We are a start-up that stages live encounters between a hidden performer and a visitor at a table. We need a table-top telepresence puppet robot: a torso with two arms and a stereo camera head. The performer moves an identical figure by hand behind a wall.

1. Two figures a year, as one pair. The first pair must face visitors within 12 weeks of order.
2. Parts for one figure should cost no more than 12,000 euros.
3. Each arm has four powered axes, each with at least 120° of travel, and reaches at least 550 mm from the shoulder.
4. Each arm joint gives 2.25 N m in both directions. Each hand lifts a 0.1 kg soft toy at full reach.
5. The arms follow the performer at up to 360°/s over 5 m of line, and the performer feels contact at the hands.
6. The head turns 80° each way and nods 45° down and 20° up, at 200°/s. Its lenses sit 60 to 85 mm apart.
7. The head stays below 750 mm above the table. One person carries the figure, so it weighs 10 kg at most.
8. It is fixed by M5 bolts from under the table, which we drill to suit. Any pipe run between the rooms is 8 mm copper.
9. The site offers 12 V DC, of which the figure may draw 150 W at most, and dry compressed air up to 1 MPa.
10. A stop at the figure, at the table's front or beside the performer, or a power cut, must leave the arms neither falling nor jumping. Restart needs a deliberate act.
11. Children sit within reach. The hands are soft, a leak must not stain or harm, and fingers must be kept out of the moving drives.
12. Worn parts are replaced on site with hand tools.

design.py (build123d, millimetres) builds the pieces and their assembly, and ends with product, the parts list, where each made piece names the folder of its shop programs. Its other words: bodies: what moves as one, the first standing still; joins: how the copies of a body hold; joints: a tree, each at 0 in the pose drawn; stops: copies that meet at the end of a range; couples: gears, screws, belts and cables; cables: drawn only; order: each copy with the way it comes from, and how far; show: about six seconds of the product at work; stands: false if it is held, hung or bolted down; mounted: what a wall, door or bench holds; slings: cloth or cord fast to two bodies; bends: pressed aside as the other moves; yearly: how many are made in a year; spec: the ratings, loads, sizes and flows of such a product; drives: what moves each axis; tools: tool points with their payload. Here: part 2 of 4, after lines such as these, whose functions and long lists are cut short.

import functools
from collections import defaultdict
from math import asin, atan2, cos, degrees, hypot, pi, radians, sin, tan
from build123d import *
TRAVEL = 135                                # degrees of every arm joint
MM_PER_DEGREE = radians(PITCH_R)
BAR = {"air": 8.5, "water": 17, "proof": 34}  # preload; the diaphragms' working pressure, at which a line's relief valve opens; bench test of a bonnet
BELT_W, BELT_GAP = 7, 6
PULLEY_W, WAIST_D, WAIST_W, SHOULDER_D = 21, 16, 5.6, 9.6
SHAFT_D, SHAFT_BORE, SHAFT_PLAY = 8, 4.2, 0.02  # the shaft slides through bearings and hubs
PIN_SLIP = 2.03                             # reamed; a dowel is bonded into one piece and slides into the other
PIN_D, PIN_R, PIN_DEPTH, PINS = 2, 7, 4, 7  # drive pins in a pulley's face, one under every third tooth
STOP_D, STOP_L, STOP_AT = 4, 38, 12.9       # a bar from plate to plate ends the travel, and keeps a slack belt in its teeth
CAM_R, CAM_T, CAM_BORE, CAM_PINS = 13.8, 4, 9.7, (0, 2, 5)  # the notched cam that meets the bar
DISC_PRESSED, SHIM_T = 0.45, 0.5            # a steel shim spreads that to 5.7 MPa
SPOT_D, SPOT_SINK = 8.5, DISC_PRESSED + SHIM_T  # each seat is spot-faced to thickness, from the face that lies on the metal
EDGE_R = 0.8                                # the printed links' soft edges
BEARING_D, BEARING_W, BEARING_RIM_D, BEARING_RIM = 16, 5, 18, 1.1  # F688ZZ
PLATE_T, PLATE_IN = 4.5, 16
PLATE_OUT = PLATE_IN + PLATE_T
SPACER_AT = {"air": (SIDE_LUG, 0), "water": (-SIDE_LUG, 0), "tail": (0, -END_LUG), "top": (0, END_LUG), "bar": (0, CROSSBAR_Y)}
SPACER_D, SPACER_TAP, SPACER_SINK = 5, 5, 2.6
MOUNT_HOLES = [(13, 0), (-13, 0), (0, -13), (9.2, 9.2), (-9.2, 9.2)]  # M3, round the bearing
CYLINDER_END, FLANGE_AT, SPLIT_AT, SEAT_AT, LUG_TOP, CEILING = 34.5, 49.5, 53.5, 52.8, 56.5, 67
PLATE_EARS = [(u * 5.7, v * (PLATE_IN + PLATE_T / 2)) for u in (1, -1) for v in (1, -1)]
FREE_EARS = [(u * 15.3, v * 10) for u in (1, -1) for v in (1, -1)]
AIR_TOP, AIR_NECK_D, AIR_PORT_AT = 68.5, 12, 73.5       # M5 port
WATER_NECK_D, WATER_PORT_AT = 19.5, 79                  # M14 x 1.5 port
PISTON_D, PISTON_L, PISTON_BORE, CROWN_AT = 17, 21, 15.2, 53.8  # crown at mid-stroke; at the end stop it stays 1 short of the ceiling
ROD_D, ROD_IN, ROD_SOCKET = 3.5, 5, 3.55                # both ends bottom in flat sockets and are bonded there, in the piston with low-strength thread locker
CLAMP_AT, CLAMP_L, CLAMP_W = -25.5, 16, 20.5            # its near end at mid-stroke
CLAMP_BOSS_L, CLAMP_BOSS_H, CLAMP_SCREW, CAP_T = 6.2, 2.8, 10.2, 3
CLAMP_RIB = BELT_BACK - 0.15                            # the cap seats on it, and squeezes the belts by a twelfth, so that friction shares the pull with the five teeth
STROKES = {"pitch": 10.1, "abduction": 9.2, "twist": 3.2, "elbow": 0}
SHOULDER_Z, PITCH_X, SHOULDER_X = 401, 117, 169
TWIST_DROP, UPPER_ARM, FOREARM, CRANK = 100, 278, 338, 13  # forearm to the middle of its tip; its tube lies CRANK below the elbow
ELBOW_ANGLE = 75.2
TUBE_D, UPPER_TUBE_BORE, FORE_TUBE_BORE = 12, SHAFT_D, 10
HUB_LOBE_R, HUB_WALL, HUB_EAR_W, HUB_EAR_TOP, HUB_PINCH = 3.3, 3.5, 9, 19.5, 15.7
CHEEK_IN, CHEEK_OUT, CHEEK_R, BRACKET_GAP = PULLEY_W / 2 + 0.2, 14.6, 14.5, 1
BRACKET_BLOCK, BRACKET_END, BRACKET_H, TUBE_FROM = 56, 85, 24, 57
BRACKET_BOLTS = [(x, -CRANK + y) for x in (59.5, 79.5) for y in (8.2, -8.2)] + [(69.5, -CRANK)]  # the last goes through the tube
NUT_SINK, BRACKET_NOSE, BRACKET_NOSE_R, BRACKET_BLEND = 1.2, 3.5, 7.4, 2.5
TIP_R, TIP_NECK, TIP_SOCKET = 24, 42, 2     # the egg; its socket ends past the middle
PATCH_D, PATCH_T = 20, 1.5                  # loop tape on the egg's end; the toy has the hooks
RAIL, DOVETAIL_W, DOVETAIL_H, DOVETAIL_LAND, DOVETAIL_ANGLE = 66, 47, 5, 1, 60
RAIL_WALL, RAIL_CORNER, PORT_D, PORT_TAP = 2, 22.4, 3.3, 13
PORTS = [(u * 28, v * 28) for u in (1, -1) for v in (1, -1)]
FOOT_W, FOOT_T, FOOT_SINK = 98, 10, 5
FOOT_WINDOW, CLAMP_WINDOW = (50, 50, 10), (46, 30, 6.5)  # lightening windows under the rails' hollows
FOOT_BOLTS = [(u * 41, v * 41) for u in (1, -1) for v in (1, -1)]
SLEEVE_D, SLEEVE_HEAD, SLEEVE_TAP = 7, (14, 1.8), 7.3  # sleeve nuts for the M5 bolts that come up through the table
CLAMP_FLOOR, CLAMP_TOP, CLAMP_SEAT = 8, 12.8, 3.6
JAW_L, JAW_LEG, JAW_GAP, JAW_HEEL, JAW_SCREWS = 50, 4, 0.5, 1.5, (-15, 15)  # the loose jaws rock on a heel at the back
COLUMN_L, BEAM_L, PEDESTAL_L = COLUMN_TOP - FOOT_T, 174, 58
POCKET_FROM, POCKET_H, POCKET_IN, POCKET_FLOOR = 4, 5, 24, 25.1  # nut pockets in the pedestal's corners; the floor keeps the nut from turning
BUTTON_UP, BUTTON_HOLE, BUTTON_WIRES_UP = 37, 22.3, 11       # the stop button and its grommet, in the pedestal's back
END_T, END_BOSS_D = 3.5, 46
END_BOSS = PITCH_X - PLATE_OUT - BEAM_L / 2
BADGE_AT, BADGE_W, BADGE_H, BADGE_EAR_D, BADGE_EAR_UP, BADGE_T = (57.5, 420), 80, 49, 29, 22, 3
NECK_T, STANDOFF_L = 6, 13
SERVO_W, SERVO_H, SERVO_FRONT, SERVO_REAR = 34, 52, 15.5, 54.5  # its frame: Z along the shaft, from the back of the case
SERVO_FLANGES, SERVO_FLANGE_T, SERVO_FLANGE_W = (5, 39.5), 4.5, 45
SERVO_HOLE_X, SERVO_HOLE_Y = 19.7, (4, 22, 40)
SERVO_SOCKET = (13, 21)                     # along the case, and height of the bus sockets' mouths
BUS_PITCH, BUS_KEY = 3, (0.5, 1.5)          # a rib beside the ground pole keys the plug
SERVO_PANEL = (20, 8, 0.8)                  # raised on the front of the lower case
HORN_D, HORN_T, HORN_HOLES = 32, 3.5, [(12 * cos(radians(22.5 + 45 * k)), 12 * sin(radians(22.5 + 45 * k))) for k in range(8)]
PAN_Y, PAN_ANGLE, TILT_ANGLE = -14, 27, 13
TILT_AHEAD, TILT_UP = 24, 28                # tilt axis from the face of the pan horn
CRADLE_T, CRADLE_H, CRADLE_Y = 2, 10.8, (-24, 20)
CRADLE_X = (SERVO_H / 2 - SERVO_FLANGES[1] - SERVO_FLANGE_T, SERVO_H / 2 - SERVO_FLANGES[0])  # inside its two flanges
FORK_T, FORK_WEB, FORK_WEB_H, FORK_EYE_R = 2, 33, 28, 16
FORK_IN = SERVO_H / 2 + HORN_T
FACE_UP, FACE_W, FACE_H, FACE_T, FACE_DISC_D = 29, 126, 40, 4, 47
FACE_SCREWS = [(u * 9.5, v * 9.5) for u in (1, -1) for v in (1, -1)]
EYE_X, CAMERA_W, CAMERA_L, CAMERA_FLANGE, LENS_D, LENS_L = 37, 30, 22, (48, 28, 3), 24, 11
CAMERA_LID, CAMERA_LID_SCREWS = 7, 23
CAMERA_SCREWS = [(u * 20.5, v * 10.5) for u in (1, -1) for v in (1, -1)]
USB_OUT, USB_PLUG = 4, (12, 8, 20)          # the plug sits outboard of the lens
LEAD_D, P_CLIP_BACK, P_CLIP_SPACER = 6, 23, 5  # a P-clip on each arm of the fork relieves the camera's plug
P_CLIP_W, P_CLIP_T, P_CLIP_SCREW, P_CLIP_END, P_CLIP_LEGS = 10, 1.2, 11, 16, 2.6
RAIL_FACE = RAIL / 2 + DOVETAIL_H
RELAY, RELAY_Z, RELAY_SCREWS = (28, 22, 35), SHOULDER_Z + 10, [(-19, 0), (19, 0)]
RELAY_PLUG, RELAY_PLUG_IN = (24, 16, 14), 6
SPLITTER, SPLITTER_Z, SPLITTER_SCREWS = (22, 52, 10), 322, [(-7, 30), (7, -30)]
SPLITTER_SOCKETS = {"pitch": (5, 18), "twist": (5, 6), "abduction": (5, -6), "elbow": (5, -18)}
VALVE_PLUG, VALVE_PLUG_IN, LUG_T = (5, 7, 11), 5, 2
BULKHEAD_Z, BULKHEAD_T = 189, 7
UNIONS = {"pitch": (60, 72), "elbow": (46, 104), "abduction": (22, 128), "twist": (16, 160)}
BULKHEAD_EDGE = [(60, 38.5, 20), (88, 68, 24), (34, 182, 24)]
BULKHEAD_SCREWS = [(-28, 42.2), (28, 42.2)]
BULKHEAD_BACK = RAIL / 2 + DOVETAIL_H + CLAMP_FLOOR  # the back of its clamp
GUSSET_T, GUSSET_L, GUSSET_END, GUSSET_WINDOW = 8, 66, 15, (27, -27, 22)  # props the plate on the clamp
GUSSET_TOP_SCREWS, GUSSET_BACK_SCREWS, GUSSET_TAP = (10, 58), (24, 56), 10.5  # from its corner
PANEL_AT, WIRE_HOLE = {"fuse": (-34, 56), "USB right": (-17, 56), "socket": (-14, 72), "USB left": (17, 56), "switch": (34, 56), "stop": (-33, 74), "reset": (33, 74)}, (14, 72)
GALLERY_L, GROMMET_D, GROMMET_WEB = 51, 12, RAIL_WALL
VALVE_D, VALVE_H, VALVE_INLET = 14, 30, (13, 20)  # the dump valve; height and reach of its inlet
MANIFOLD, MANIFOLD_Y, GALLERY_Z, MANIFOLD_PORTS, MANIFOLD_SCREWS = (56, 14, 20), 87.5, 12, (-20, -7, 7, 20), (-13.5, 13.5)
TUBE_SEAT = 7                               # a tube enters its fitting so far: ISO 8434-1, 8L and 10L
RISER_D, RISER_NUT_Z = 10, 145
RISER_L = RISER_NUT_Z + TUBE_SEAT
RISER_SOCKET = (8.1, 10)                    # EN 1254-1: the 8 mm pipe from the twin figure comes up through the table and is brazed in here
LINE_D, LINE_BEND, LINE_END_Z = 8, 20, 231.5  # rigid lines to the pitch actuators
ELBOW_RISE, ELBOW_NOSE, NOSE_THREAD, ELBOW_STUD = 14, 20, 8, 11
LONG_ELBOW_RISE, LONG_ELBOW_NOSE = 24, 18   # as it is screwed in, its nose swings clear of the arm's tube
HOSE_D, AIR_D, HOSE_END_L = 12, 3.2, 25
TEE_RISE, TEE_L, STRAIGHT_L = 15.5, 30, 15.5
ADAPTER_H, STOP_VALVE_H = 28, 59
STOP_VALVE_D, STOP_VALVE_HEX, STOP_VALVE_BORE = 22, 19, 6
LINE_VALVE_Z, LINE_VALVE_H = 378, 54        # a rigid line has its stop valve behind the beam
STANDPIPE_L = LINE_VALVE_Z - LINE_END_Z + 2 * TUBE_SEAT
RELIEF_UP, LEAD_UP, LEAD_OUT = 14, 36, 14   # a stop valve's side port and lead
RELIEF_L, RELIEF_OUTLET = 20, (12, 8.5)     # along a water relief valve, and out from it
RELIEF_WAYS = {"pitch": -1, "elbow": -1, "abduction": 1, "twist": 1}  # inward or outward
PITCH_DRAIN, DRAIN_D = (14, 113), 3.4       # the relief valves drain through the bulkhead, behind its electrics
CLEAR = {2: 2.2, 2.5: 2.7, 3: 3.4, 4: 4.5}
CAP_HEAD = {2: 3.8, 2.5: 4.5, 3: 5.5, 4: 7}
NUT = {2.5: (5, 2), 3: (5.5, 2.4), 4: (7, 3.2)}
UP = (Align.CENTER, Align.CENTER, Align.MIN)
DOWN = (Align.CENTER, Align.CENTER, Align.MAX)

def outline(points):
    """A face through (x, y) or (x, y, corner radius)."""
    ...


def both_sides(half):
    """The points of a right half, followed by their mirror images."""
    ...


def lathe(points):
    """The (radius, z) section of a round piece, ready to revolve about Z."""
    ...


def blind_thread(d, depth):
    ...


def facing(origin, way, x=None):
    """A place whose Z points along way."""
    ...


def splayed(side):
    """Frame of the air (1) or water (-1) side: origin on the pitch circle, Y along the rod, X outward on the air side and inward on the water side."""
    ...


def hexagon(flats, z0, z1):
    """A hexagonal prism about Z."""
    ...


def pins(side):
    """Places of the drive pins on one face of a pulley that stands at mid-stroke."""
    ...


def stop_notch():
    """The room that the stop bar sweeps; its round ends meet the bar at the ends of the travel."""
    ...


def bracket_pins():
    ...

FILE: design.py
def bracket_half(side):
    """Half of the cranked forearm bracket: a cheek that is pinned to the pulley's face and notched for the stop bar, and half of the tube clamp. X runs along the forearm."""
    top, bottom = BRACKET_H / 2 - CRANK, -BRACKET_H / 2 - CRANK
    on_tube = Plane.YZ.offset(TUBE_FROM).shift_origin((TUBE_FROM, -CRANK, 0))
    with BuildPart() as half:
        with BuildSketch(Plane.XY.offset(CHEEK_IN)):
            add(outline([(12, 7), (18, top, 16), (BRACKET_END, top, 2), (BRACKET_END, bottom, 2), (10, bottom, 24), (-9, -11.3)]))
        extrude(amount=CHEEK_OUT - CHEEK_IN)
        fillet(half.edges().group_by(Axis.Z)[-1].filter_by(lambda edge: edge.center().length > 1.2 * CHEEK_R), EDGE_R)
        with Locations((0, 0, CHEEK_IN)):
            Cylinder(CHEEK_R, CHEEK_OUT - CHEEK_IN, align=UP)
        with BuildSketch(Plane.XY.offset(CHEEK_IN)):
            add(stop_notch(), rotation=90 - ELBOW_ANGLE)
        extrude(amount=CHEEK_OUT - CHEEK_IN, mode=Mode.SUBTRACT)
        with BuildSketch(Plane.XY.offset(BRACKET_GAP / 2)):
            add(outline([(BRACKET_BLOCK, top), (BRACKET_END, top, 2), (BRACKET_END, bottom, 2), (BRACKET_BLOCK, bottom)]))
        extrude(amount=CHEEK_IN - BRACKET_GAP / 2)
        foot = BRACKET_NOSE_R + BRACKET_BLEND + 0.1  # the nose blends into the block's end
        revolve(Pos(BRACKET_END, -CRANK) * outline([(-1, 0), (-1, foot), (0, foot), (0, BRACKET_NOSE_R, BRACKET_BLEND), (BRACKET_NOSE, BRACKET_NOSE_R), (BRACKET_NOSE, 0)]), Axis((0, -CRANK, 0), (1, 0, 0)))
        split(bisect_by=Plane.XY.offset(BRACKET_GAP / 2))
        with Locations(on_tube):
            Cylinder(TUBE_D / 2, 40, align=UP, mode=Mode.SUBTRACT)
        with Locations(on_tube.offset(BRACKET_END + BRACKET_NOSE - TUBE_FROM)):  # lead-in for the tube
            Cone(TUBE_D / 2 - 0.1, TUBE_D / 2 + 0.5, 0.6, align=DOWN, mode=Mode.SUBTRACT)
        with Locations((0, 0, CHEEK_OUT)):
            Hole(SHOULDER_D / 2 + 0.15)
            with Locations(*BRACKET_BOLTS):
                Hole(CLEAR[2.5] / 2 + 0.05)
                if side < 0:
                    add(hexagon(NUT[2.5][0] + 0.3, -NUT_SINK, 0), mode=Mode.SUBTRACT)
            with Locations(*bracket_pins()):
                Hole(PIN_SLIP / 2)
        if side < 0:
            mirror(about=Plane.XY, mode=Mode.REPLACE)
    return half.part


def make_bracket_bolt_half():
    return bracket_half(1)


def make_bracket_nut_half():
    return bracket_half(-1)


def make_tip():
    """Foam egg; the middle of its round end is the origin, and the tube enters from -Z."""
    with BuildPart() as tip:
        with BuildSketch(Plane.XZ):
            with BuildLine():
                CenterArc((0, 0), TIP_R, 0, 90)
                TangentArc((TIP_R, 0), (TUBE_D / 2 + 1, -TIP_NECK), tangent=(0, -1))
                Polyline((TUBE_D / 2 + 1, -TIP_NECK), (TUBE_D / 2 + 0.5, -TIP_NECK), (TUBE_D / 2 + 0.02, 0.5 - TIP_NECK), (TUBE_D / 2 + 0.02, TIP_SOCKET), (0, TIP_SOCKET), (0, TIP_R))
            make_face()
        revolve(axis=Axis.Z)
    return tip.part


def make_loop_patch():
    """Disc of loop tape as it lies on the egg's round end, in the egg's frame."""
    with BuildPart() as patch:
        with BuildSketch(Plane.XZ):
            Circle(TIP_R + PATCH_T)
            Circle(TIP_R, mode=Mode.SUBTRACT)
            Rectangle(PATCH_D / 2, TIP_R + 2 * PATCH_T, align=(Align.MIN, Align.MIN), mode=Mode.INTERSECT)
        revolve(axis=Axis.Z)
    return patch.part


# ======== Frame ========
def flank(height):
    """Half width of a dovetail's slanted side, so far below its face."""
    return DOVETAIL_W / 2 - (height - DOVETAIL_LAND) / tan(radians(DOVETAIL_ANGLE))


def rail_section():
    """Outside and hollow of the rail, as lists of points."""
    body, face = RAIL / 2, RAIL / 2 + DOVETAIL_H
    outer = [(body - 0.8, body), (flank(DOVETAIL_H), body), (DOVETAIL_W / 2, face - DOVETAIL_LAND), (DOVETAIL_W / 2, face), (3, face), (2.5, face - 0.5)]
    inner = [(RAIL_CORNER, body - RAIL_WALL), (19, body - RAIL_WALL), (17, face - RAIL_WALL)]
    sides = both_sides(outer), [(RAIL_CORNER, RAIL_CORNER), *both_sides(inner)]
    return [[(x * c - y * s, x * s + y * c) for c, s in ((1, 0), (0, 1), (-1, 0), (0, -1)) for x, y in side] for side in sides]


def rail(length, tapped):
    outer, inner = rail_section()
    with BuildPart() as piece:
        with BuildSketch():
            add(outline(outer))
            add(outline(inner), mode=Mode.SUBTRACT)
            with Locations(*PORTS):
                Circle(PORT_D / 2, mode=Mode.SUBTRACT)
        extrude(amount=length)
        if tapped:
            with Locations(*[(*p, z) for p in PORTS for z in (0, length - PORT_TAP)]):
                Cylinder(2, PORT_TAP, align=UP, mode=Mode.SUBTRACT)
    return piece.part


def splitter_holes():
    """Mouths of the splitter's two screws, in the column's own frame."""
    return [Pos(0, 0, -FOOT_T) * on_back(SPLITTER_Z) * Pos(p) for p in SPLITTER_SCREWS]


def relay_holes():
    """Mouths of the relay's two screws, in the beam's own frame."""
    return [beam_place().inverse() * on_back(RELAY_Z) * Pos(p) for p in RELAY_SCREWS]


def on_back(z):
    """A place on the rear dovetail of column or beam; its Y points up."""
    return facing((0, RAIL_FACE, z), (0, 1, 0), (-1, 0, 0))


def beam_place():
    return facing((-BEAM_L / 2, 0, SHOULDER_Z), (1, 0, 0), (0, 1, 0))


def tapped_rail(length, mouths):
    with BuildPart() as piece:
        add(rail(length, True))
        with Locations(*mouths):
            Cylinder(1.25, RAIL_WALL, align=DOWN, mode=Mode.SUBTRACT)
    return piece.part


def make_column():
    return tapped_rail(COLUMN_L, splitter_holes())


def make_beam():
    return tapped_rail(BEAM_L, relay_holes())


def make_pedestal():
    """A short rail with a pocket for a nut near each end of each port; its back takes the stop button."""
    with BuildPart() as pedestal:
        add(rail(PEDESTAL_L, False))
        for y in (POCKET_FLOOR, -POCKET_FLOOR - 12):
            with BuildSketch(Plane.XZ.offset(-y)):
                with Locations(*[(u * (POCKET_IN + 7), z) for u in (1, -1) for z in (POCKET_FROM + POCKET_H / 2, PEDESTAL_L - POCKET_FROM - POCKET_H / 2)]):
                    RectangleRounded(14, POCKET_H, 1.5)
            extrude(amount=-12, mode=Mode.SUBTRACT)
        for z, d in ((BUTTON_UP, BUTTON_HOLE), (BUTTON_WIRES_UP, GROMMET_D)):
            with Locations(facing((0, 0, z), (0, 1, 0))):
                Cylinder(d / 2, RAIL, align=UP, mode=Mode.SUBTRACT)
    return pedestal.part


def make_foot():
    with BuildPart() as foot:
        with BuildSketch():
            RectangleRounded(FOOT_W, FOOT_W, 8)
            RectangleRounded(*FOOT_WINDOW, mode=Mode.SUBTRACT)
        extrude(amount=FOOT_T)
        with Locations(*[(*p, FOOT_T) for p in FOOT_BOLTS]):
            Hole(SLEEVE_D / 2 + 0.1)
        with Locations(*[facing((*p, 0), (0, 0, -1)) for p in PORTS]):
            CounterBoreHole(CLEAR[4] / 2, 4, FOOT_SINK)
    return foot.part


def rail_clamp(screw=None):
    """Block with a fixed jaw for a dovetail that runs along X. It is screwed to a rail's end, or else takes the bulkhead on its own end and the gusset on its back."""
    half = RAIL / 2
    with BuildPart() as block:
        extrude(Plane.YZ * outline([(-half, 0), (half + JAW_GAP, 0), (half + JAW_GAP, JAW_HEEL), (half, JAW_HEEL), (half, CLAMP_FLOOR), (-flank(0), CLAMP_FLOOR),
                                    (-flank(CLAMP_TOP - CLAMP_FLOOR), CLAMP_TOP), (-half, CLAMP_TOP)]), half, both=True)
        if screw:
            with BuildSketch():
                RectangleRounded(*CLAMP_WINDOW)
            extrude(amount=CLAMP_FLOOR, mode=Mode.SUBTRACT)
        with Locations(*[(*p, CLAMP_TOP) for p in clamp_screws(screw)]):
            CounterBoreHole(CLEAR[screw or 4] / 2, CAP_HEAD[screw or 4] / 2 + 0.25, CLAMP_TOP - CLAMP_SEAT)
        with Locations(*clamp_side_holes(not screw)):
            add(blind_thread(4, 11), mode=Mode.SUBTRACT)
    return block.part


def clamp_screws(screw):
    return PORTS if screw else [(RAIL / 2 - down, 0) for down in GUSSET_BACK_SCREWS]


def clamp_side_holes(end):
    """Mouths of the M4 holes for the loose jaw and, in the end, for the bulkhead."""
    return [facing((x, RAIL / 2, CLAMP_FLOOR / 2), (0, 1, 0)) for x in JAW_SCREWS] + [
        facing((RAIL / 2, x, BULKHEAD_BACK - y), (1, 0, 0)) for x, y in BULKHEAD_SCREWS if end]


def make_column_clamp():
    return rail_clamp(4)


def make_pedestal_clamp():
    return rail_clamp(3)


def make_bulkhead_clamp():
    return rail_clamp()


def make_clamp_jaw():
    """Loose jaw, in the frame of its block."""
    near, far = RAIL / 2 + JAW_GAP, RAIL / 2 + JAW_GAP + JAW_LEG
    with BuildPart() as jaw:
        extrude(Plane.YZ * outline([(near, 0.2), (far, 0.2), (far, CLAMP_TOP), (flank(CLAMP_TOP - CLAMP_FLOOR), CLAMP_TOP), (flank(0), CLAMP_FLOOR), (near, CLAMP_FLOOR)]), JAW_L / 2, both=True)
        with Locations(*[facing((x, far, CLAMP_FLOOR / 2), (0, 1, 0)) for x in JAW_SCREWS]):
            Hole(CLEAR[4] / 2, JAW_LEG)
    return jaw.part


def make_end_plate():
    """Closes the beam; its boss carries the pitch actuator and its spigot finds that one's bearing seat."""
    with BuildPart() as plate:
        with BuildSketch():
            RectangleRounded(RAIL + 2 * DOVETAIL_H, RAIL + 2 * DOVETAIL_H, 10)
        extrude(amount=END_T)
        Cylinder(END_BOSS_D / 2, END_BOSS, align=UP)
        Cylinder(BEARING_D / 2 - 0.05, END_BOSS + 0.45, align=UP)
        Hole(6)
        with Locations(*MOUNT_HOLES):
            Hole(CLEAR[3] / 2)
        with Locations(*PORTS):
            Hole(CLEAR[4] / 2)
    return plate.part


def make_badge():
    with BuildPart() as badge:
        with BuildSketch():
            Ellipse(BADGE_W / 2, BADGE_H / 2)
            with Locations((0, BADGE_EAR_UP)):
                Circle(BADGE_EAR_D / 2)
        extrude(amount=BADGE_T)
    return badge.part


# ======== Neck and head ========
def servo_feet():
    return [(u * SERVO_HOLE_X, PAN_Y + y) for u in (1, -1) for y in SERVO_HOLE_Y[::2]]


def make_neck_plate():
    with BuildPart() as plate:
        with BuildSketch():
            RectangleRounded(RAIL + 1, RAIL + 1, 2)
        extrude(amount=NECK_T)
        with Locations(*PORTS):
            Hole(CLEAR[3] / 2)
        with Locations(*servo_feet()):
            Hole(CLEAR[2.5] / 2)
    return plate.part


def make_standoff():
    with BuildPart() as standoff:
        Cylinder(SPACER_D / 2, STANDOFF_L, align=UP)
        chamfer(standoff.edges().filter_by(GeomType.CIRCLE), 0.3)
        Hole(CLEAR[2.5] / 2)
    return standoff.part


def bus_socket(side):
    """A servo has one on each side, open toward the horn; the one is the other turned round. X points away from the case, and the ground pole is on +Y."""
    return Pos(side * (SERVO_W / 2 + 2.5), *SERVO_SOCKET) * Rot(0, 0, 90 - 90 * side)


def make_servo_case():
    length = SERVO_FRONT + SERVO_REAR
    with BuildPart() as case:
        with Locations((0, length / 2 - SERVO_FRONT, 0)):
            Box(SERVO_W, length, SERVO_H, align=UP)
        fillet(case.edges().filter_by(Axis.Z), 2.5)
        chamfer(case.edges().group_by(Axis.Z)[0] + case.edges().group_by(Axis.Z)[-1], 1)
        for z in SERVO_FLANGES:  # seams of the three-part case
            with BuildSketch(Plane.XY.offset(z + SERVO_FLANGE_T)):
                with Locations((0, length / 2 - SERVO_FRONT)):
                    Rectangle(SERVO_W + 1, length + 1)
                    RectangleRounded(SERVO_W - 0.8, length - 0.8, 2.1, mode=Mode.SUBTRACT)
            extrude(amount=-0.5, mode=Mode.SUBTRACT)
        with Locations((0, -SERVO_FRONT, 1)):
            Box(SERVO_PANEL[0], 2 * SERVO_PANEL[2], SERVO_PANEL[1], align=UP)
        with Locations((0, 1 - SERVO_FRONT, 1)):  # boss of a case screw
            Cylinder(2.6, SERVO_FLANGES[0] + 1, align=UP)
        for z, thick in (*[(z, SERVO_FLANGE_T) for z in SERVO_FLANGES], (SERVO_FLANGES[1] - 5.5, 3)):
            with BuildSketch(Plane.XY.offset(z)):
                with Locations((0, SERVO_HOLE_Y[1])):
                    RectangleRounded(SERVO_FLANGE_W, SERVO_HOLE_Y[2] - SERVO_HOLE_Y[0] + 8, 2.5)
                with Locations(*[(u * SERVO_HOLE_X, y) for u in (1, -1) for y in SERVO_HOLE_Y]):
                    Circle(1.25, mode=Mode.SUBTRACT)
            extrude(amount=thick)
        with Locations(bus_socket(1), bus_socket(-1)):
            Box(6, 12, SERVO_SOCKET[1] - SERVO_FLANGES[0] - 1, align=DOWN)
            Box(4, 10, 5, align=DOWN, mode=Mode.SUBTRACT)
            with Locations((2, BUS_PITCH)):
                Box(2 * BUS_KEY[0], BUS_KEY[1] + 0.1, 5, align=DOWN, mode=Mode.SUBTRACT)
        Hole(4.05)
    return case.part


def servo_output(idler):
    """Shaft and horn; the tilt servo has an idler disc at the back as well."""
    with BuildPart() as output:
        Cylinder(4, SERVO_H + HORN_T, align=UP)
        for z in [SERVO_H + 0.3] + [-HORN_T] * idler:
            with BuildSketch(Plane.XY.offset(z)):
                Circle(HORN_D / 2)
                with Locations(*HORN_HOLES):
                    Circle(1.25, mode=Mode.SUBTRACT)
            extrude(amount=HORN_T - 0.3)
        with Locations((0, 0, -HORN_T if idler else SERVO_H + CRADLE_T)):  # the idler's hub, or a pilot for the cradle
            Cylinder(4, HORN_T, align=UP)
    return output.part


def make_pan_horn():
    return servo_output(False)


def make_tilt_horn():
    return servo_output(True)


def make_bus_plug():
    with BuildPart() as plug:
        with Locations((0, 0, -5)):
            Box(3.9, 9.9, 11, align=UP)
        with Locations((1.95, BUS_PITCH, -5)):
            Box(2 * BUS_KEY[0], BUS_KEY[1], 5, align=UP)
    return plug.part


def channel(left, right, height, thick):
    """Section of a bent channel: its inside runs from left to right, its underside is on 0."""
    return outline([(left, height), (left - thick, height), (left - thick, 0, 2 * thick), (right + thick, 0, 2 * thick), (right + thick, height),
                    (right, height), (right, thick, thick), (left, thick, thick)])


def make_cradle():
    """Bent channel on the pan horn that holds the tilt servo by its flanges."""
    with BuildPart() as cradle:
        extrude(Plane.XZ.offset(-CRADLE_Y[1]) * channel(*CRADLE_X, CRADLE_H, CRADLE_T), CRADLE_Y[1] - CRADLE_Y[0])
        Hole(4.15)
        with Locations(*HORN_HOLES):
            Hole(CLEAR[2.5] / 2)
        with BuildSketch(Plane.YZ):
            with Locations(*[(y - TILT_AHEAD, TILT_UP - SERVO_HOLE_X) for y in SERVO_HOLE_Y]):
                Circle(CLEAR[2.5] / 2)
        extrude(amount=30, both=True, mode=Mode.SUBTRACT)
    return cradle.part


def fork_arm():
    """An arm of the head fork seen along the tilt axis, as (up, back from the web's face)."""
    top, low = FACE_UP + FORK_WEB_H / 2, FACE_UP - FORK_WEB_H / 2
    with BuildSketch(mode=Mode.PRIVATE) as arm:
        add(outline([(top, 0), (top, 12, 6), (9, FORK_WEB + 13.2), (-9, FORK_WEB - 13.2), (low - 4, 10), (low, 10), (low, 0)]))
        with Locations((0, FORK_WEB)):
            Circle(FORK_EYE_R)
            with Locations(*HORN_HOLES):
                Circle(CLEAR[2.5] / 2, mode=Mode.SUBTRACT)
            Circle(4.15, mode=Mode.SUBTRACT)
        with Locations((FACE_UP - P_CLIP_SCREW, P_CLIP_BACK)):
            Circle(CLEAR[4] / 2, mode=Mode.SUBTRACT)
    return arm.sketch_local


def make_head_fork():
    """Bent fork; its web is on z = 0, +Y is up and the arms reach back along +Z to the horns."""
    with BuildPart() as fork:
        extrude(Plane.XZ * channel(-FORK_IN, FORK_IN, FORK_WEB + FORK_EYE_R + 1, FORK_T), 60, both=True)
        extrude(Plane.YZ * fork_arm(), 40, both=True, mode=Mode.INTERSECT)
        with Locations(*[(x, FACE_UP + y) for x, y in FACE_SCREWS]):
            Cylinder(CLEAR[3] / 2, FORK_T, align=UP, mode=Mode.SUBTRACT)
    return fork.part


def make_lead_clip():
    """Nylon P-clip, closed. Its lower leg lies on z = 0, the lead runs along Y and the screw is on +X."""
    r, bend = LEAD_D / 2 + P_CLIP_T / 2, 1 + P_CLIP_T / 2
    loop, leg = r + P_CLIP_T / 2, P_CLIP_LEGS - P_CLIP_T / 2
    fall = degrees(asin((loop - leg - bend) / (r + bend)))
    knee = (r + bend) * cos(radians(fall))
    with BuildPart() as clip:
        with BuildLine(Plane.XZ) as path:
            Line((P_CLIP_END, P_CLIP_T / 2), (0, P_CLIP_T / 2))
            CenterArc((0, loop), r, -90, -270 - fall)
            CenterArc((knee, leg + bend), bend, 180 - fall, 90 + fall)
            Line((knee, leg), (P_CLIP_END, leg))
        with BuildSketch(Plane(origin=(P_CLIP_END, 0, P_CLIP_T / 2), x_dir=(0, 1, 0), z_dir=(-1, 0, 0))):
            Rectangle(P_CLIP_W, P_CLIP_T)
        sweep(path=path.line)
        with Locations((P_CLIP_SCREW, 0)):
            Hole(2.2)
        fillet(clip.edges().filter_by(Axis.Z).group_by(Axis.X)[-1], 4)
    return clip.part


def make_clip_spacer():
    return fitting([(8, 0, P_CLIP_SPACER)], [], [(4.3, 0, P_CLIP_SPACER)])


def make_washer():
    return fitting([(9, 0, 0.8)], [], [(4.3, 0, 0.8)])


def make_button_body():
    """Stop button; its collar seats on z = 0."""
    return fitting([(29.5, 0, 11), (22, -13, 0)], [], [(18.3, -1, 11)])


def make_button_head():
    with BuildPart() as head:
        revolve(lathe([(0, 10), (9, 10), (9, 20), (15, 20, 1.5), (15, 39, 9.5), (0, 39)]), Axis.Z)
    return head.part


def make_button_nut():
    with BuildPart() as nut:
        add(fitting([(29, -RAIL_WALL - 6, -RAIL_WALL)], [], [(22, -RAIL_WALL - 6, -RAIL_WALL)]))
        with PolarLocations(14.5, 12):
            Hole(1.45)
    return nut.part


def make_button_contact():
    """Coupling and one contact block, with a screw terminal in each end."""
    with BuildPart() as contact:
        with BuildSketch(Plane.XY.offset(-13)):
            RectangleRounded(29.5, 29.5, 2)
        extrude(amount=-6)
        with Locations((0, 0, -19)):
            Box(38, 9.7, 28, align=DOWN)
        with Locations((19, 0, -39), (-19, 0, -39)):
            Box(12, 4.5, 4.5, mode=Mode.SUBTRACT)
        with Locations((14, 0, -47), (-14, 0, -47)):
            Cylinder(3.25, 2, mode=Mode.SUBTRACT)
    return contact.part


def camera_holes():
    return [(u * EYE_X + x, y) for u in (1, -1) for x, y in CAMERA_SCREWS]


def make_face_plate():
    with BuildPart() as plate:
        with BuildSketch():
            RectangleRounded(FACE_W, FACE_H, 7)
            Circle(FACE_DISC_D / 2)
            with Locations((EYE_X + USB_OUT, 0), (-EYE_X - USB_OUT, 0)):
                RectangleRounded(USB_PLUG[0] + 3, USB_PLUG[1] + 3, 2.5, mode=Mode.SUBTRACT)
        extrude(amount=FACE_T)
        with Locations(*FACE_SCREWS):
            Hole(CLEAR[3] / 2)
        with Locations(*camera_holes()):
            Hole(1.25)
    return plate.part


def make_camera():
    with BuildPart() as camera:
        with BuildSketch():
            RectangleRounded(CAMERA_W, CAMERA_W, 2)
        extrude(amount=CAMERA_L)
        chamfer(camera.edges().group_by(Axis.Z)[-1], 1)
        with BuildSketch(Plane.XY.offset(CAMERA_L - CAMERA_LID)):  # seam of the lid
            Rectangle(CAMERA_W + 1, CAMERA_W + 1)
            RectangleRounded(CAMERA_W - 0.8, CAMERA_W - 0.8, 1.6, mode=Mode.SUBTRACT)
        extrude(amount=-0.5, mode=Mode.SUBTRACT)
        with BuildSketch():
            RectangleRounded(*CAMERA_FLANGE[:2], 3)
            with Locations(*CAMERA_SCREWS):
                Circle(CLEAR[2.5] / 2, mode=Mode.SUBTRACT)
        extrude(amount=CAMERA_FLANGE[2])
        with Locations((0, 0, CAMERA_L)):
            Cylinder(6, 7, align=DOWN, mode=Mode.SUBTRACT)  # S-mount, M12 x 0.5
            with GridLocations(CAMERA_LID_SCREWS, CAMERA_LID_SCREWS, 2, 2):  # the lid's sunk screw heads
                Cylinder(1.9, 1, align=DOWN, mode=Mode.SUBTRACT)
                Cylinder(1.5, 1, align=DOWN)
                add(hexagon(1.3, -0.8, 0), mode=Mode.SUBTRACT)
        with Locations((USB_OUT, 0, 0)):
            Box(7, 2, 5, align=UP, mode=Mode.SUBTRACT)  # micro USB socket
    return camera.part


def make_lens():
    r = LENS_D / 2
    with BuildPart() as lens:
        revolve(lathe([(0, -5), (6, -5), (6, 0), (8, 0), (8, 2), (r, 4), (r, LENS_L - 0.6), (r - 0.6, LENS_L), (r - 3, LENS_L), (r - 3.5, LENS_L - 1.5),
                       (4.5, LENS_L - 1.5), (4, LENS_L - 0.6), (2.2, LENS_L), (0, LENS_L + 0.2)]), Axis.Z)
    return lens.part


def make_usb_plug():
    with BuildPart() as plug:
        with BuildSketch():
            RectangleRounded(*USB_PLUG[:2], 2)
        extrude(amount=USB_PLUG[2])
        Box(6.9, 1.9, 5, align=DOWN)
    return plug.part


# ======== Plumbing ========
def unions():
    return [(side * x, y) for side in (-1, 1) for x, y in UNIONS.values()]


def drain(joint):
    """Where the tube from the relief valve of a left line passes the bulkhead."""
    x, y = UNIONS[joint]
    return PITCH_DRAIN if joint == "pitch" else (x + RELIEF_WAYS[joint] * (STOP_VALVE_HEX / 2 + RELIEF_OUTLET[0]), y)


def drains():
    return [(side * x, y) for side in (-1, 1) for x, y in map(drain, UNIONS)]


def bulkhead_screws():
    """Two go into the clamp, and two into the gusset."""
    return BULKHEAD_SCREWS + [(0, BULKHEAD_BACK + y) for y in GUSSET_TOP_SCREWS]


def make_bulkhead():
    with BuildPart() as plate:
        extrude(outline(both_sides(BULKHEAD_EDGE)), BULKHEAD_T)
        with Locations(*unions()):
            Hole(10.25)
        with Locations(*bulkhead_screws()):
            Hole(CLEAR[4] / 2)
        with Locations(*PANEL_AT.values()):
            Hole(6)  # M12 x 1
        with Locations(*drains()):
            Hole(DRAIN_D / 2)
        with Locations(facing((*WIRE_HOLE, 0), (0, 0, -1))):
            CounterBoreHole(GROMMET_D / 2, GROMMET_D / 2 + 2.5, BULKHEAD_T - GROMMET_WEB)
        with Locations(*[(x, MANIFOLD_Y) for x in MANIFOLD_SCREWS]):
            Hole(CLEAR[3] / 2)
    return plate.part


def gusset_holes():
    return [facing((x, 0, 0), (0, 1, 0)) for x in GUSSET_TOP_SCREWS] + [facing((0, -down, 0), (-1, 0, 0)) for down in GUSSET_BACK_SCREWS]


def make_gusset():
    """Its corner is the origin; X runs back under the plate, and -Y down the clamp. The wires cross through its window."""
    with BuildPart() as gusset:
        extrude(outline([(0, 0), (GUSSET_L, 0), (GUSSET_L, -GUSSET_END, 4), (GUSSET_END, -RAIL, 4), (0, -RAIL)]), GUSSET_T / 2, both=True)
        with Locations(GUSSET_WINDOW[:2]):
            Hole(GUSSET_WINDOW[2] / 2)
        with Locations(*gusset_holes()):
            add(blind_thread(4, GUSSET_TAP), mode=Mode.SUBTRACT)
    return gusset.part


def make_manifold():
    """Air block: one gallery joins the dump valve, both arms, the relief valve and the line to the twin figure."""
    length, width, height = MANIFOLD
    with BuildPart() as block:
        with BuildSketch():
            RectangleRounded(length, width, 1.5)
        extrude(amount=height)
        with Locations(*[(x, 0, height) for x in MANIFOLD_PORTS], facing((length / 2, 0, GALLERY_Z), (1, 0, 0))):
            add(blind_thread(5, 5.5), mode=Mode.SUBTRACT)
        gallery = facing((length / 2, 0, GALLERY_Z), (1, 0, 0)) * lathe([(0, 0), (2.1, 0), (2.1, -GALLERY_L), (0, -GALLERY_L - 1.26)])
        revolve(gallery, Axis((0, 0, GALLERY_Z), (1, 0, 0)), mode=Mode.SUBTRACT)
        with Locations(*[facing((x, 0, 0), (0, 0, -1)) for x in MANIFOLD_SCREWS]):
            add(blind_thread(3, 6), mode=Mode.SUBTRACT)
    return block.part


def fitting(outside, hexagons=(), inside=()):
    """A bought fitting about Z, from rounds (diameter, from, to), hexagons (across flats, from, to) and bores."""
    with BuildPart() as piece:
        for d, z0, z1 in outside:
            with Locations((0, 0, z0)):
                Cylinder(d / 2, z1 - z0, align=UP)
        for flats, z0, z1 in hexagons:
            r, c = flats / 2, flats * 0.085
            with BuildPart(mode=Mode.PRIVATE) as crown:
                revolve(lathe([(0, z0), (r - 0.2, z0), (r + c, z0 + c), (r + c, z1 - c), (r - 0.2, z1), (0, z1)]), Axis.Z)
                add(hexagon(flats, z0, z1), mode=Mode.INTERSECT)
            add(crown.part)
        for d, z0, z1 in inside:
            with Locations((0, 0, z0)):
                Cylinder(d / 2, z1 - z0, align=UP, mode=Mode.SUBTRACT)
    return piece.part


def make_tee_stem():
    return fitting([(5, -4, 0), (6, 10, 12)], [(9, 0, 10)], [(2.5, -4, 12)])


def make_tee_body():
    half = TEE_L / 2
    with BuildPart() as tee:
        with Locations((0, 0, 10)):
            Cylinder(4, TEE_RISE - 10, align=UP)
        end = [(3.9, 4), (4.75, 5), (4.75, half - 2.5), (3, half - 2.5), (3, half - 1.2), (4, half - 1.2), (4, half), (AIR_D / 2, half), (AIR_D / 2, 5), (1.25, 5)]
        revolve(Pos(0, 0, TEE_RISE) * outline([(x, r) for r, x in end] + [(-x, r) for r, x in end[::-1]]), Axis((0, 0, TEE_RISE), (1, 0, 0)))
        with Locations((0, 0, 10)):
            Cylinder(3, 2, align=UP, mode=Mode.SUBTRACT)
            Cylinder(1.2, TEE_RISE - 10, align=UP, mode=Mode.SUBTRACT)
        with Locations(facing((0, 0, TEE_RISE), (1, 0, 0))):
            Cylinder(1.25, TEE_L, mode=Mode.SUBTRACT)
    return tee.part


def make_straight_body():
    return fitting([(5, -4, 0), (9.6, 0, STRAIGHT_L - 2)], [], [(2.5, -4, 2), (AIR_D, 2, 11), (7, 11, 12), (6, 12, STRAIGHT_L)])


def make_straight_collar():
    return fitting([(7, 11, 12), (6, 12, STRAIGHT_L), (8.5, STRAIGHT_L - 1.2, STRAIGHT_L)], [], [(AIR_D, 11, STRAIGHT_L)])


def make_relief_valve():
    return fitting([(5, -4, 0), (9, 5, 22), (4, 22, 26)], [(9, 0, 5)], [(2.5, -4, 6)])


def make_dump_valve():
    """Hand valve on an M5 stud, drawn open. Its inlet points along +X, and it exhausts through the check valve on -X."""
    high, reach = VALVE_INLET
    with BuildPart() as valve:
        add(fitting([(5, -4, 0), (VALVE_D, 6, VALVE_H - 5), (9, VALVE_H - 5, VALVE_H)], [(12, 0, 6)]))
        with Locations(facing((0, 0, high), (1, 0, 0))):
            Cylinder(4.5, reach, align=UP)
            Cylinder(AIR_D / 2, reach, align=UP, mode=Mode.SUBTRACT)
        with Locations((0, 0, -4)):
            Cylinder(1.25, high + 6, align=UP, mode=Mode.SUBTRACT)
        with Locations(facing((-VALVE_D / 2 + 1, 0, high + 7), (-1, 0, 0))):
            Cylinder(3, 5, align=UP)
        with Locations(Pos(0, 0, VALVE_H - 1) * Rot(0, 20, 0)):  # toggle
            Cone(1.5, 2.2, 14, align=UP)
    return valve.part

def coaxial_valve(body):
    """The water runs straight through the coil. The seat is at the foot of the hexagon, so the side port on +Y stays open to the arm when the valve shuts."""
    with BuildPart() as valve:
        add(body)
        with Locations(facing((0, 0, RELIEF_UP), (0, 1, 0))):
            Cylinder(2.5, STOP_VALVE_D, align=UP, mode=Mode.SUBTRACT)
        with Locations(facing((0, LEAD_OUT, LEAD_UP), (0, 1, 0))):
            Cylinder(2.5, 4, align=DOWN)
    return valve.part


def make_stop_valve():
    d, top = STOP_VALVE_D, STOP_VALVE_H
    return coaxial_valve(fitting([(14, -8, 0), (d - 4, 18, top), (d - 1.5, 19.5, top), (d, 20, 46), (d, 47, 51), (d, 51.6, top)], [(STOP_VALVE_HEX, 0, 18)], [(STOP_VALVE_BORE, -8, top), (14, top - 10, top)]))


def make_line_valve():
    """The same valve with an ISO 8434-1 8L nose at each end."""
    top, nose = LINE_VALVE_H, NOSE_THREAD + 1
    return coaxial_valve(fitting([(14, 0, top), (STOP_VALVE_D, 19.5, top - nose)], [(STOP_VALVE_HEX, nose, 19)],
                                 [(STOP_VALVE_BORE, 0, top), (LINE_D + 0.1, 0, TUBE_SEAT), (LINE_D + 0.1, top - TUBE_SEAT, top)]))


def make_water_relief():
    """Angle relief valve on an M5 stud, drawn shut; its swivel outlet points along +X."""
    along, reach = RELIEF_OUTLET
    with BuildPart() as valve:
        add(fitting([(5, -4, 0), (9, 5, RELIEF_L - 3), (5, RELIEF_L - 3, RELIEF_L)], [(9, 0, 5)], [(2.5, -4, 6)]))
        with Locations(facing((reach, 0, along), (1, 0, 0))):
            Cylinder(3.2, reach, align=DOWN)
            Cylinder(AIR_D / 2, 6, align=DOWN, mode=Mode.SUBTRACT)
    return valve.part


def water_elbow(rise, reach):
    """Adjustable elbow: an ISO 6149 stud with its O-ring and lock nut, to an ISO 8434-1 8L nose along +X."""
    nose = facing((0, 0, rise), (1, 0, 0))
    with BuildPart() as elbow:
        add(fitting([(14, -ELBOW_STUD, 0), (12.6, 6, rise)], [(17, 0, 6)]))
        with Locations((0, 0, rise)):
            Sphere(6.8, rotation=(0, 45, 0))
        add(nose * fitting([(12.2, 0, reach), (14, reach - NOSE_THREAD - 1, reach)]))
        with Locations((0, 0, -ELBOW_STUD)):
            Cylinder(3.6, ELBOW_STUD + rise + 4, align=UP, mode=Mode.SUBTRACT)
        with Locations(nose):
            Cylinder(3.2, reach, align=UP, mode=Mode.SUBTRACT)
        with Locations(nose * Pos(0, 0, reach)):
            Cylinder(LINE_D / 2 + 0.05, TUBE_SEAT, align=DOWN, mode=Mode.SUBTRACT)
    return elbow.part


def make_water_elbow():
    return water_elbow(ELBOW_RISE, ELBOW_NOSE)


def make_long_elbow():
    return water_elbow(LONG_ELBOW_RISE, LONG_ELBOW_NOSE)


def make_hose_nut():
    """Swivel nut of a hose end; its cone seats on z = 0."""
    return fitting([(13, 10, 13), (9, 13, HOSE_END_L - 7)], [(17, -NOSE_THREAD, 10)], [(14, -NOSE_THREAD, 0), (6.4, 0, HOSE_END_L)])


def make_hose_ferrule():
    """A band with a pinched ear."""
    with BuildPart() as band:
        add(fitting([(13.4, 14, HOSE_END_L - 5)], [], [(9, 14, HOSE_END_L - 7), (HOSE_D, HOSE_END_L - 7, HOSE_END_L)]))
        with BuildSketch(Plane.XY.offset(15)):
            add(outline(both_sides([(1.2, 6.2), (1.2, 7.4), (2.6, 7.6, 0.4), (2.6, 9, 0.5)])))
        extrude(amount=HOSE_END_L - 20)
    return band.part


def make_line_nut():
    return fitting([(12, 8, 12)], [(17, -NOSE_THREAD, 8)], [(14, -NOSE_THREAD, 0), (LINE_D, 0, 12)])


def make_adapter():
    return fitting([(14, -8, 0), (17.5, 0, 3), (12, 3, ADAPTER_H), (14, ADAPTER_H - NOSE_THREAD - 1, ADAPTER_H)], [(19, 3, 14)],
                   [(6.4, -8, ADAPTER_H), (LINE_D + 0.1, ADAPTER_H - TUBE_SEAT, ADAPTER_H)])


def make_union():
    """Bulkhead union; its shoulder bears under the plate on z = 0."""
    return fitting([(20, -1, 14.5), (25, -2, 0), (14, -22, -10), (16, -44, -29)], [(24, -11, -2), (17, -29.5, -21)], [(7, -44, 14.5), (14, 4.5, 14.5), (RISER_D + 0.1, -44, TUBE_SEAT - 44)])


def make_union_nut():
    return fitting([], [(24, 0, 7)], [(20, 0, 7)])


def make_riser_nut():
    return fitting([(12.6, -15, -8)], [(20, -8.5, 12.5)], [(16, 0, 12.5), (RISER_D, -15, 0)])


def make_riser():
    with BuildPart() as pipe:
        Cylinder(RISER_D / 2, RISER_L, align=UP)
        Hole(RISER_D / 2 - 1)
        Cylinder(RISER_SOCKET[0] / 2, RISER_SOCKET[1], align=UP, mode=Mode.SUBTRACT)
    return pipe.part


def make_standpipe():
    """The straight part of a rigid line, from the bulkhead up to its stop valve."""
    with BuildPart() as pipe:
        Cylinder(LINE_D / 2, STANDPIPE_L, align=UP)
        Hole(LINE_D / 2 - 1)
    return pipe.part


def make_panel_socket():
    return fitting([(12, -13, 0), (15, 0, 2), (12, 2, 7), (7, -17, -13)], [], [(9, 0, 7)])


def make_usb_coupler():
    return fitting([(12, -18, 0), (15, 0, 2), (10, 2, 20)])


def make_grommet():
    return fitting([(16, 0, 2), (GROMMET_D, -GROMMET_WEB, 0), (16, -GROMMET_WEB - 2, -GROMMET_WEB)], [], [(8, -GROMMET_WEB - 2, 2)])


def make_fuse_holder():
    return fitting([(12, -13, 0), (15, 0, 3), (11, 3, 11), (10, -27, -13), (7, -31, -27)])


def make_power_switch():
    return fitting([(12, -13, 0), (15, 0, 2), (9, 2, 5), (7, -17, -13)])


def make_reset_button():
    return fitting([(12, -13, 0), (14, 0, 1.5), (9, 1.5, 3), (7, -17, -13)])


def lugged_box(size, screws):
    """The case of a bought electric unit, with a lug for each screw. It stands on z = 0."""
    with BuildPart() as case:
        with BuildSketch():
            RectangleRounded(*size[:2], 1.5)
        extrude(amount=size[2])
        with BuildSketch():
            for x, y in screws:
                SlotCenterPoint((x / 2, y / 2), (x, y), 7)
            with Locations(*screws):
                Circle(CLEAR[2.5] / 2, mode=Mode.SUBTRACT)
        extrude(amount=LUG_T)
    return case.part


def keyed(size, play=0):
    """Section of a plug, or with play of its socket: one corner is cut off."""
    x, y = (size[0] + play) / 2, (size[1] + play) / 2
    return outline([(-x, -y), (x, -y), (x, y - 1.5), (x - 1.5, y), (-x, y)])


def keyed_plug(size, depth):
    with BuildPart() as plug:
        extrude(Plane.XY.offset(-depth) * keyed(size), size[2])
    return plug.part


def splitter_socket(side, joint):
    x, y = SPLITTER_SOCKETS[joint]
    return Pos(-side * x, y, SPLITTER[2])


def make_relay():
    with BuildPart() as relay:
        add(lugged_box(RELAY, RELAY_SCREWS))
        extrude(Plane.XY.offset(RELAY[2]) * keyed(RELAY_PLUG, 0.1), -RELAY_PLUG_IN, mode=Mode.SUBTRACT)
    return relay.part


def make_splitter():
    """Eight sockets side by side; the supply's two screw terminals are in its upper end."""
    with BuildPart() as splitter:
        add(lugged_box(SPLITTER, SPLITTER_SCREWS))
        for place in [splitter_socket(side, joint) for side in (1, -1) for joint in SPLITTER_SOCKETS]:
            extrude(place * keyed(VALVE_PLUG, 0.1), -VALVE_PLUG_IN, mode=Mode.SUBTRACT)
    return splitter.part


def pitch_actuator(side):
    return facing((side * PITCH_X, 0, SHOULDER_Z), (-1, 0, 0), (0, -1, 0))


def aimed(port, toward):
    """The port, turned about its own axis until its X comes nearest to a direction."""
    local = (port.inverse() * Pos(toward)).position - port.inverse().position
    return port * Rot(0, 0, degrees(atan2(local.Y, local.X)))


def line_path(side):
    """The elbow on a pitch actuator, and start, corner and end of the rigid line from it down to its stop valve."""
    port = pitch_actuator(side) * splayed(-1) * facing((0, WATER_PORT_AT, 0), (0, 1, 0))
    end = Vector(side * UNIONS["pitch"][0], UNIONS["pitch"][1], LINE_VALVE_Z + LINE_VALVE_H)
    heart = Plane(port * Pos(0, 0, ELBOW_RISE))
    corner = end + Vector(0, 0, (heart.origin - end).dot(heart.z_dir) / heart.z_dir.Z)
    elbow = aimed(port, corner - heart.origin)
    return elbow, (elbow * Pos(ELBOW_NOSE, 0, ELBOW_RISE)).position, corner, end


def line_ends(side):
    """Start, corner and end of the tube itself, which reaches into both fittings."""
    _, start, corner, end = line_path(side)
    return start - (corner - start).normalized() * TUBE_SEAT, corner, end - Vector(0, 0, TUBE_SEAT)


def pitch_line(side):
    start, corner, end = line_ends(side)
    with BuildPart() as line:
        with BuildLine() as path:
            FilletPolyline(start, corner, end, radius=LINE_BEND)
        with BuildSketch(Plane(origin=end, z_dir=(0, 0, 1))):
            Circle(LINE_D / 2)
            Circle(LINE_D / 2 - 1, mode=Mode.SUBTRACT)
        sweep(path=path.line)
    return line.part


def make_right_line():
    return pitch_line(-1)


def make_left_line():
    return pitch_line(1)


# ======== Putting it together ========
placed, bodies = defaultdict(list), defaultdict(list, torso=[])
joins, joints, stops, couples, slings, bends, drives, cables, tools, flows = ([] for _ in range(10))
X, Y, Z = Vector(1, 0, 0), Vector(0, 1, 0), Vector(0, 0, 1)
WORLD, FLIP = Location(), Rot(0, 180, 0)
SIDES = {-1: "right", 1: "left"}
DIAPHRAGMS = {0: "Diaphragm mid"} | {sign * STROKES[joint]: f"Diaphragm {how}{where}" for sign, where in ((1, "out"), (-1, "in"))
                                     for joint, how in (("twist", ""), ("abduction", "well "), ("pitch", "far "))}
BELTS = {stroke: joint.title() + " belt" for joint, stroke in STROKES.items()}


def copy(piece, place, body):
    """Places one copy of a piece on a body, and gives its name."""
    placed[piece].append(place)
    bodies[body].append(f"{piece}-{len(placed[piece])}")
    return bodies[body][-1]


def point(place, *at):
    return [round(v, 4) for v in (place * Pos(*at or (0, 0, 0))).position]


def way(place, direction):
    return [round(v, 6) for v in (place * Pos(direction)).position - place.position]


def put(names, place=None, direction=Z, travel=20):
    """A step of the order: these copies come from that direction of place."""
    step = {"put": [names] if isinstance(names, str) else list(names)}
    return step if place is None else {**step, "from": way(place, direction), "travel": travel}


def fit(piece, places, body, travel=20):
    """Places copies that all come in along their own Z, as screws do, and gives their step."""
    return put([copy(piece, p, body) for p in places], places[0], Z, travel)


def unit(parts, place, body, travel=10):
    """The parts of one bought unit, put in together along Z."""
    return put([copy(p, place, body) for p in parts], place, Z, travel)


def group(name, steps, place, direction, travel):
    return [{"group": name, "steps": steps}, put("@" + name, place, direction, travel)]


def sprung_screws(length, seats, body, travel=20):
    """Steps of shoulder screws that seat on the metal at these places, each with its shim and disc spring."""
    shims = [seat * Pos(0, 0, length - SPOT_SINK) for seat in seats]
    return [fit("Shim", shims, body, 5), fit("Disc spring", [shim * Pos(0, 0, SHIM_T) for shim in shims], body, 5), fit(f"Shoulder screw 4x{length}", seats, body, travel)]


def dowels(mouths, piece, body):
    """Bonds a dowel into each of these holes, which all face one way. Gives their step."""
    step = fit("Dowel", [mouth * Pos(0, 0, -PIN_DEPTH) for mouth in mouths], body, 8)
    joins.extend([pin, piece, "glue"] for pin in step["put"])
    return step


def actuator(name, at, frame, link, stroke, sense, flats, wheel="Pulley", spacers=tuple(SPACER_AT), guard=True, on_wheel=None, in_frame=None):
    """One rotary actuator at a place: its frame is on one body and its pulley on the next. sense is 1 if a positive angle drives the air piston out.
    on_wheel gives what is pinned to the pulley in place of a stop cam. Gives its steps of assembly, and its shaft, its ports and the step of its guard."""
    swung = at * Rot(0, 0, -stroke / MM_PER_DEGREE)
    turned = swung * Rot(0, 0, flats)
    faces = [at * FLIP * Pos(0, 0, PLATE_IN), at * Pos(0, 0, PLATE_IN)]
    plates = [copy("Side plate", p, frame) for p in faces]
    rings = [[copy("Bearing outer ring", p, frame), copy("Bearing inner ring", p, link)] for p in faces]
    shaft = copy(wheel, turned, link)
    for plate, (outer, inner) in zip(plates, rings):  # a retaining compound that parts by hand keeps the inner ring from creeping
        joins.extend([[outer, plate, "press"], [inner, shaft, "glue"]])

    def spacer_screws(side):
        return fit("Screw M2.5x6", [at * facing((*SPACER_AT[w], side * (PLATE_OUT - SPACER_SINK)), (0, 0, side)) for w in [*spacers, *["air"] * bool(in_frame)]], frame)

    def stop_cam(shaft):
        cam = copy("Stop cam", swung * Pos(0, 0, PULLEY_W / 2), link)
        joins.append([cam, shaft, "glue"])
        return [dowels([swung * pins(1)[k] for k in CAM_PINS], shaft, link), put(cam, at, Z, 30)], cam

    pinned, striker = (on_wheel or stop_cam)(shaft)
    bar = copy("Stop bar", at * Pos(0, STOP_AT, -STOP_L / 2), frame)
    # All is built up on the first plate. The belts go round the pulley while the frame is open; then the stop bar drops in, and the second plate shuts it in
    steps = [put(plates[0]), put(rings[0], at, Z, 10), *group(name + " wheel", [put(shaft), *pinned], at, Z, 45)]
    steps += [fit("Spacer", [at * Pos(SPACER_AT[w]) for w in spacers], frame, 45)]
    posts = steps[-1]["put"]
    steps += in_frame() if in_frame else []
    steps.append(spacer_screws(-1))
    closing = [put(bar, at, Z, 45), *group(name + " second plate", [put(plates[1]), put(rings[1], at, -Z, 10)], at, Z, 25), spacer_screws(1)]

    half = TRAVEL / 2
    joints.append({"name": name, "type": "hinge", "on": frame, "moves": link, "at": point(at), "axis": way(at, -sense * Z),
                   "range": [round(end - sense * stroke / MM_PER_DEGREE, 1) for end in (-half, half)]})
    stops.extend({"joint": name, "at": end, "between": [striker, bar]} for end in joints[-1]["range"])
    belt_z = (BELT_GAP + BELT_W) / 2
    belts = [copy(BELTS[abs(stroke)], at * Pos(0, 0, side * belt_z) * (FLIP if stroke < 0 else WORLD), frame) for side in (1, -1)]
    caps, made = [], {"shaft": shaft, "flat": Vector(way(turned, Y))}
    for side, fluid in ((1, "air"), (-1, "water")):
        out, body = side * stroke, f"{name} {fluid} piston"
        axis = at * splayed(side) * facing((0, 0, 0), Y, side * X)
        tip = axis * facing((0, 0, CLAMP_AT - out), X, -Z)
        cylinder, diaphragm = copy("Cylinder", axis, frame), copy(DIAPHRAGMS[out], axis, frame)
        piston, rod = copy("Piston", axis * Pos(0, 0, CROWN_AT - out), body), copy("Rod", axis * Pos(0, 0, CLAMP_AT - out - ROD_IN), body)
        steps += group(f"{name} {fluid} cylinder", [
            put(cylinder), put(diaphragm, axis, Z, 30), put(piston, axis, -Z, 40), put(rod, axis, -Z, 35),
            fit(f"{fluid.title()} bonnet", [axis], frame, 30),
            fit("Screw M2x8", [axis * Pos(*p, LUG_TOP) for p in FREE_EARS], frame)], axis, Z, 110)
        clamp = copy("Belt clamp", tip, body)
        joins.extend([[rod, piston, "glue"], [rod, clamp, "glue"]])  # the rod only ever pushes, on the floors of its sockets; the piston's thread locker parts with a turn, for service
        first, second = [fit("Screw M2x10", [axis * Pos(u, v, LUG_TOP) for u, v in PLATE_EARS if s * side * v > 0], frame) for s in (1, -1)]
        steps += [first, put(clamp, axis, -Z, ROD_IN + 1)]
        closing.append(second)
        caps += [fit("Clamp cap", [tip * Pos(0, 0, CLAMP_RIB)], body, 4), fit("Countersunk screw M3x6", [tip * Pos(CLAMP_SCREW, 0, CLAMP_RIB + CAP_T)], body, 8)]
        joints.append({"name": body, "type": "slide", "on": frame, "moves": body, "at": point(axis, 0, 0, CROWN_AT - out), "axis": way(axis, -Z),
                       "range": [round(end * MM_PER_DEGREE - out, 2) for end in (-half, half)]})
        couples.append({"follows": body, "drive": name, "ratio": sense * side * MM_PER_DEGREE, "cable": True})
        cables.append({"d": 0.4, "finish": "steel", "through": [[link, point(axis, 0, belt_z, 0), way(axis, -Z)], [body, point(axis, 0, belt_z, CLAMP_AT - out), way(axis, -Z)]]})
        bends.extend([[diaphragm, piston], [diaphragm, rod]])
        flows.append({"of": fluid, "bar": BAR[fluid], "in": point(axis, 0, 0, (AIR_PORT_AT if side > 0 else WATER_PORT_AT) - 2), "out": point(axis, 0, 0, CEILING - 0.5), "bore": 2.5 if side > 0 else 6})
        made[fluid] = axis * Pos(0, 0, AIR_PORT_AT if side > 0 else WATER_PORT_AT)
    slings.extend([b, f"{name} air piston", f"{name} water piston"] for b in belts)
    bends.extend([b, shaft] for b in belts)
    steps += [{"put": belts, "in_place": "wound"}, *caps, *closing]
    if guard:
        hoop = copy("Guard", at, frame)
        joins.extend([hoop, post, "snap"] for post in posts[:2])
        made["guard"] = put(hoop, at, -Y, 75)
    drives.append({"joint": name, "by": [cylinder, piston], "rated": 2.25, "peak": 2.29, "speed": 360, "brake": False})
    return steps, made


def clamp_hub(piece, place, thick, body, on):
    """A hub that grips a shaft or tube: its name, and the steps of its screws."""
    name = copy(piece, place, body)
    joins.append([name, on, "clamp"])
    bore, length = (SHAFT_D, 4) if piece == "Clamp hub" else (TUBE_D, 10)  # the longer one goes through the tube's wall and pins it
    steps = [fit(f"Set screw M3x{length}", [place * facing((0, -bore / 2 - HUB_WALL, thick / 2), -Y)], body, length + 2)]
    return name, [*steps, fit("Screw M3x10", [place * facing((-HUB_EAR_W / 2, HUB_PINCH, thick / 2), -X)], body, 12)]


def air_tee(port, toward, body):
    """Gives its step and its two mouths, the first toward that direction."""
    tee = aimed(port, toward)
    step = unit(("Tee stem", "Tee body"), tee, body)
    joins.append([*step["put"], "crimp"])
    return step, [(body, tee * facing((s * TEE_L / 2, 0, TEE_RISE), s * X)) for s in (1, -1)]


def hose_end(seat, body):
    step = unit(("Hose nut", "Hose ferrule"), seat, body)
    joins.append([*step["put"], "crimp"])
    return step, (body, seat * Pos(0, 0, HOSE_END_L - 7))


def hose_elbow(port, toward, body, piece="Water elbow", rise=ELBOW_RISE, reach=ELBOW_NOSE):
    """Gives the steps of an elbow with a hose end, and the mouth."""
    elbow = aimed(port, toward)
    first = fit(piece, [elbow], body, ELBOW_STUD + 2)
    last, mouth = hose_end(elbow * facing((reach, 0, rise), X), body)
    flows.append({"of": "water", "bar": BAR["water"], "in": point(mouth[1], 0, 0, -1), "out": point(elbow, 0, 0, 0.5 - ELBOW_STUD), "bore": 5})
    return [first, last], mouth


def run(d, finish, start, via, end, clip=None):
    """A hose, tube or lead from one mouth to another, straight on to its clip if it has one, and through points (body, x, y, z)."""
    spots = [(clip or start)[1].position, *[Vector(v[1:]) for v in via], end[1].position]
    middle = [[v[0], list(v[1:]), [round(c, 4) for c in ((b - a).normalized() + (c - b).normalized()).normalized()]] for v, a, b, c in zip(via, spots, spots[1:], spots[2:])]
    cables.append({"d": d, "finish": finish, "through": [*[[body, point(at), way(at, Z)] for body, at in filter(None, (start, clip))], *middle, [end[0], point(end[1]), way(end[1], -Z)]]})
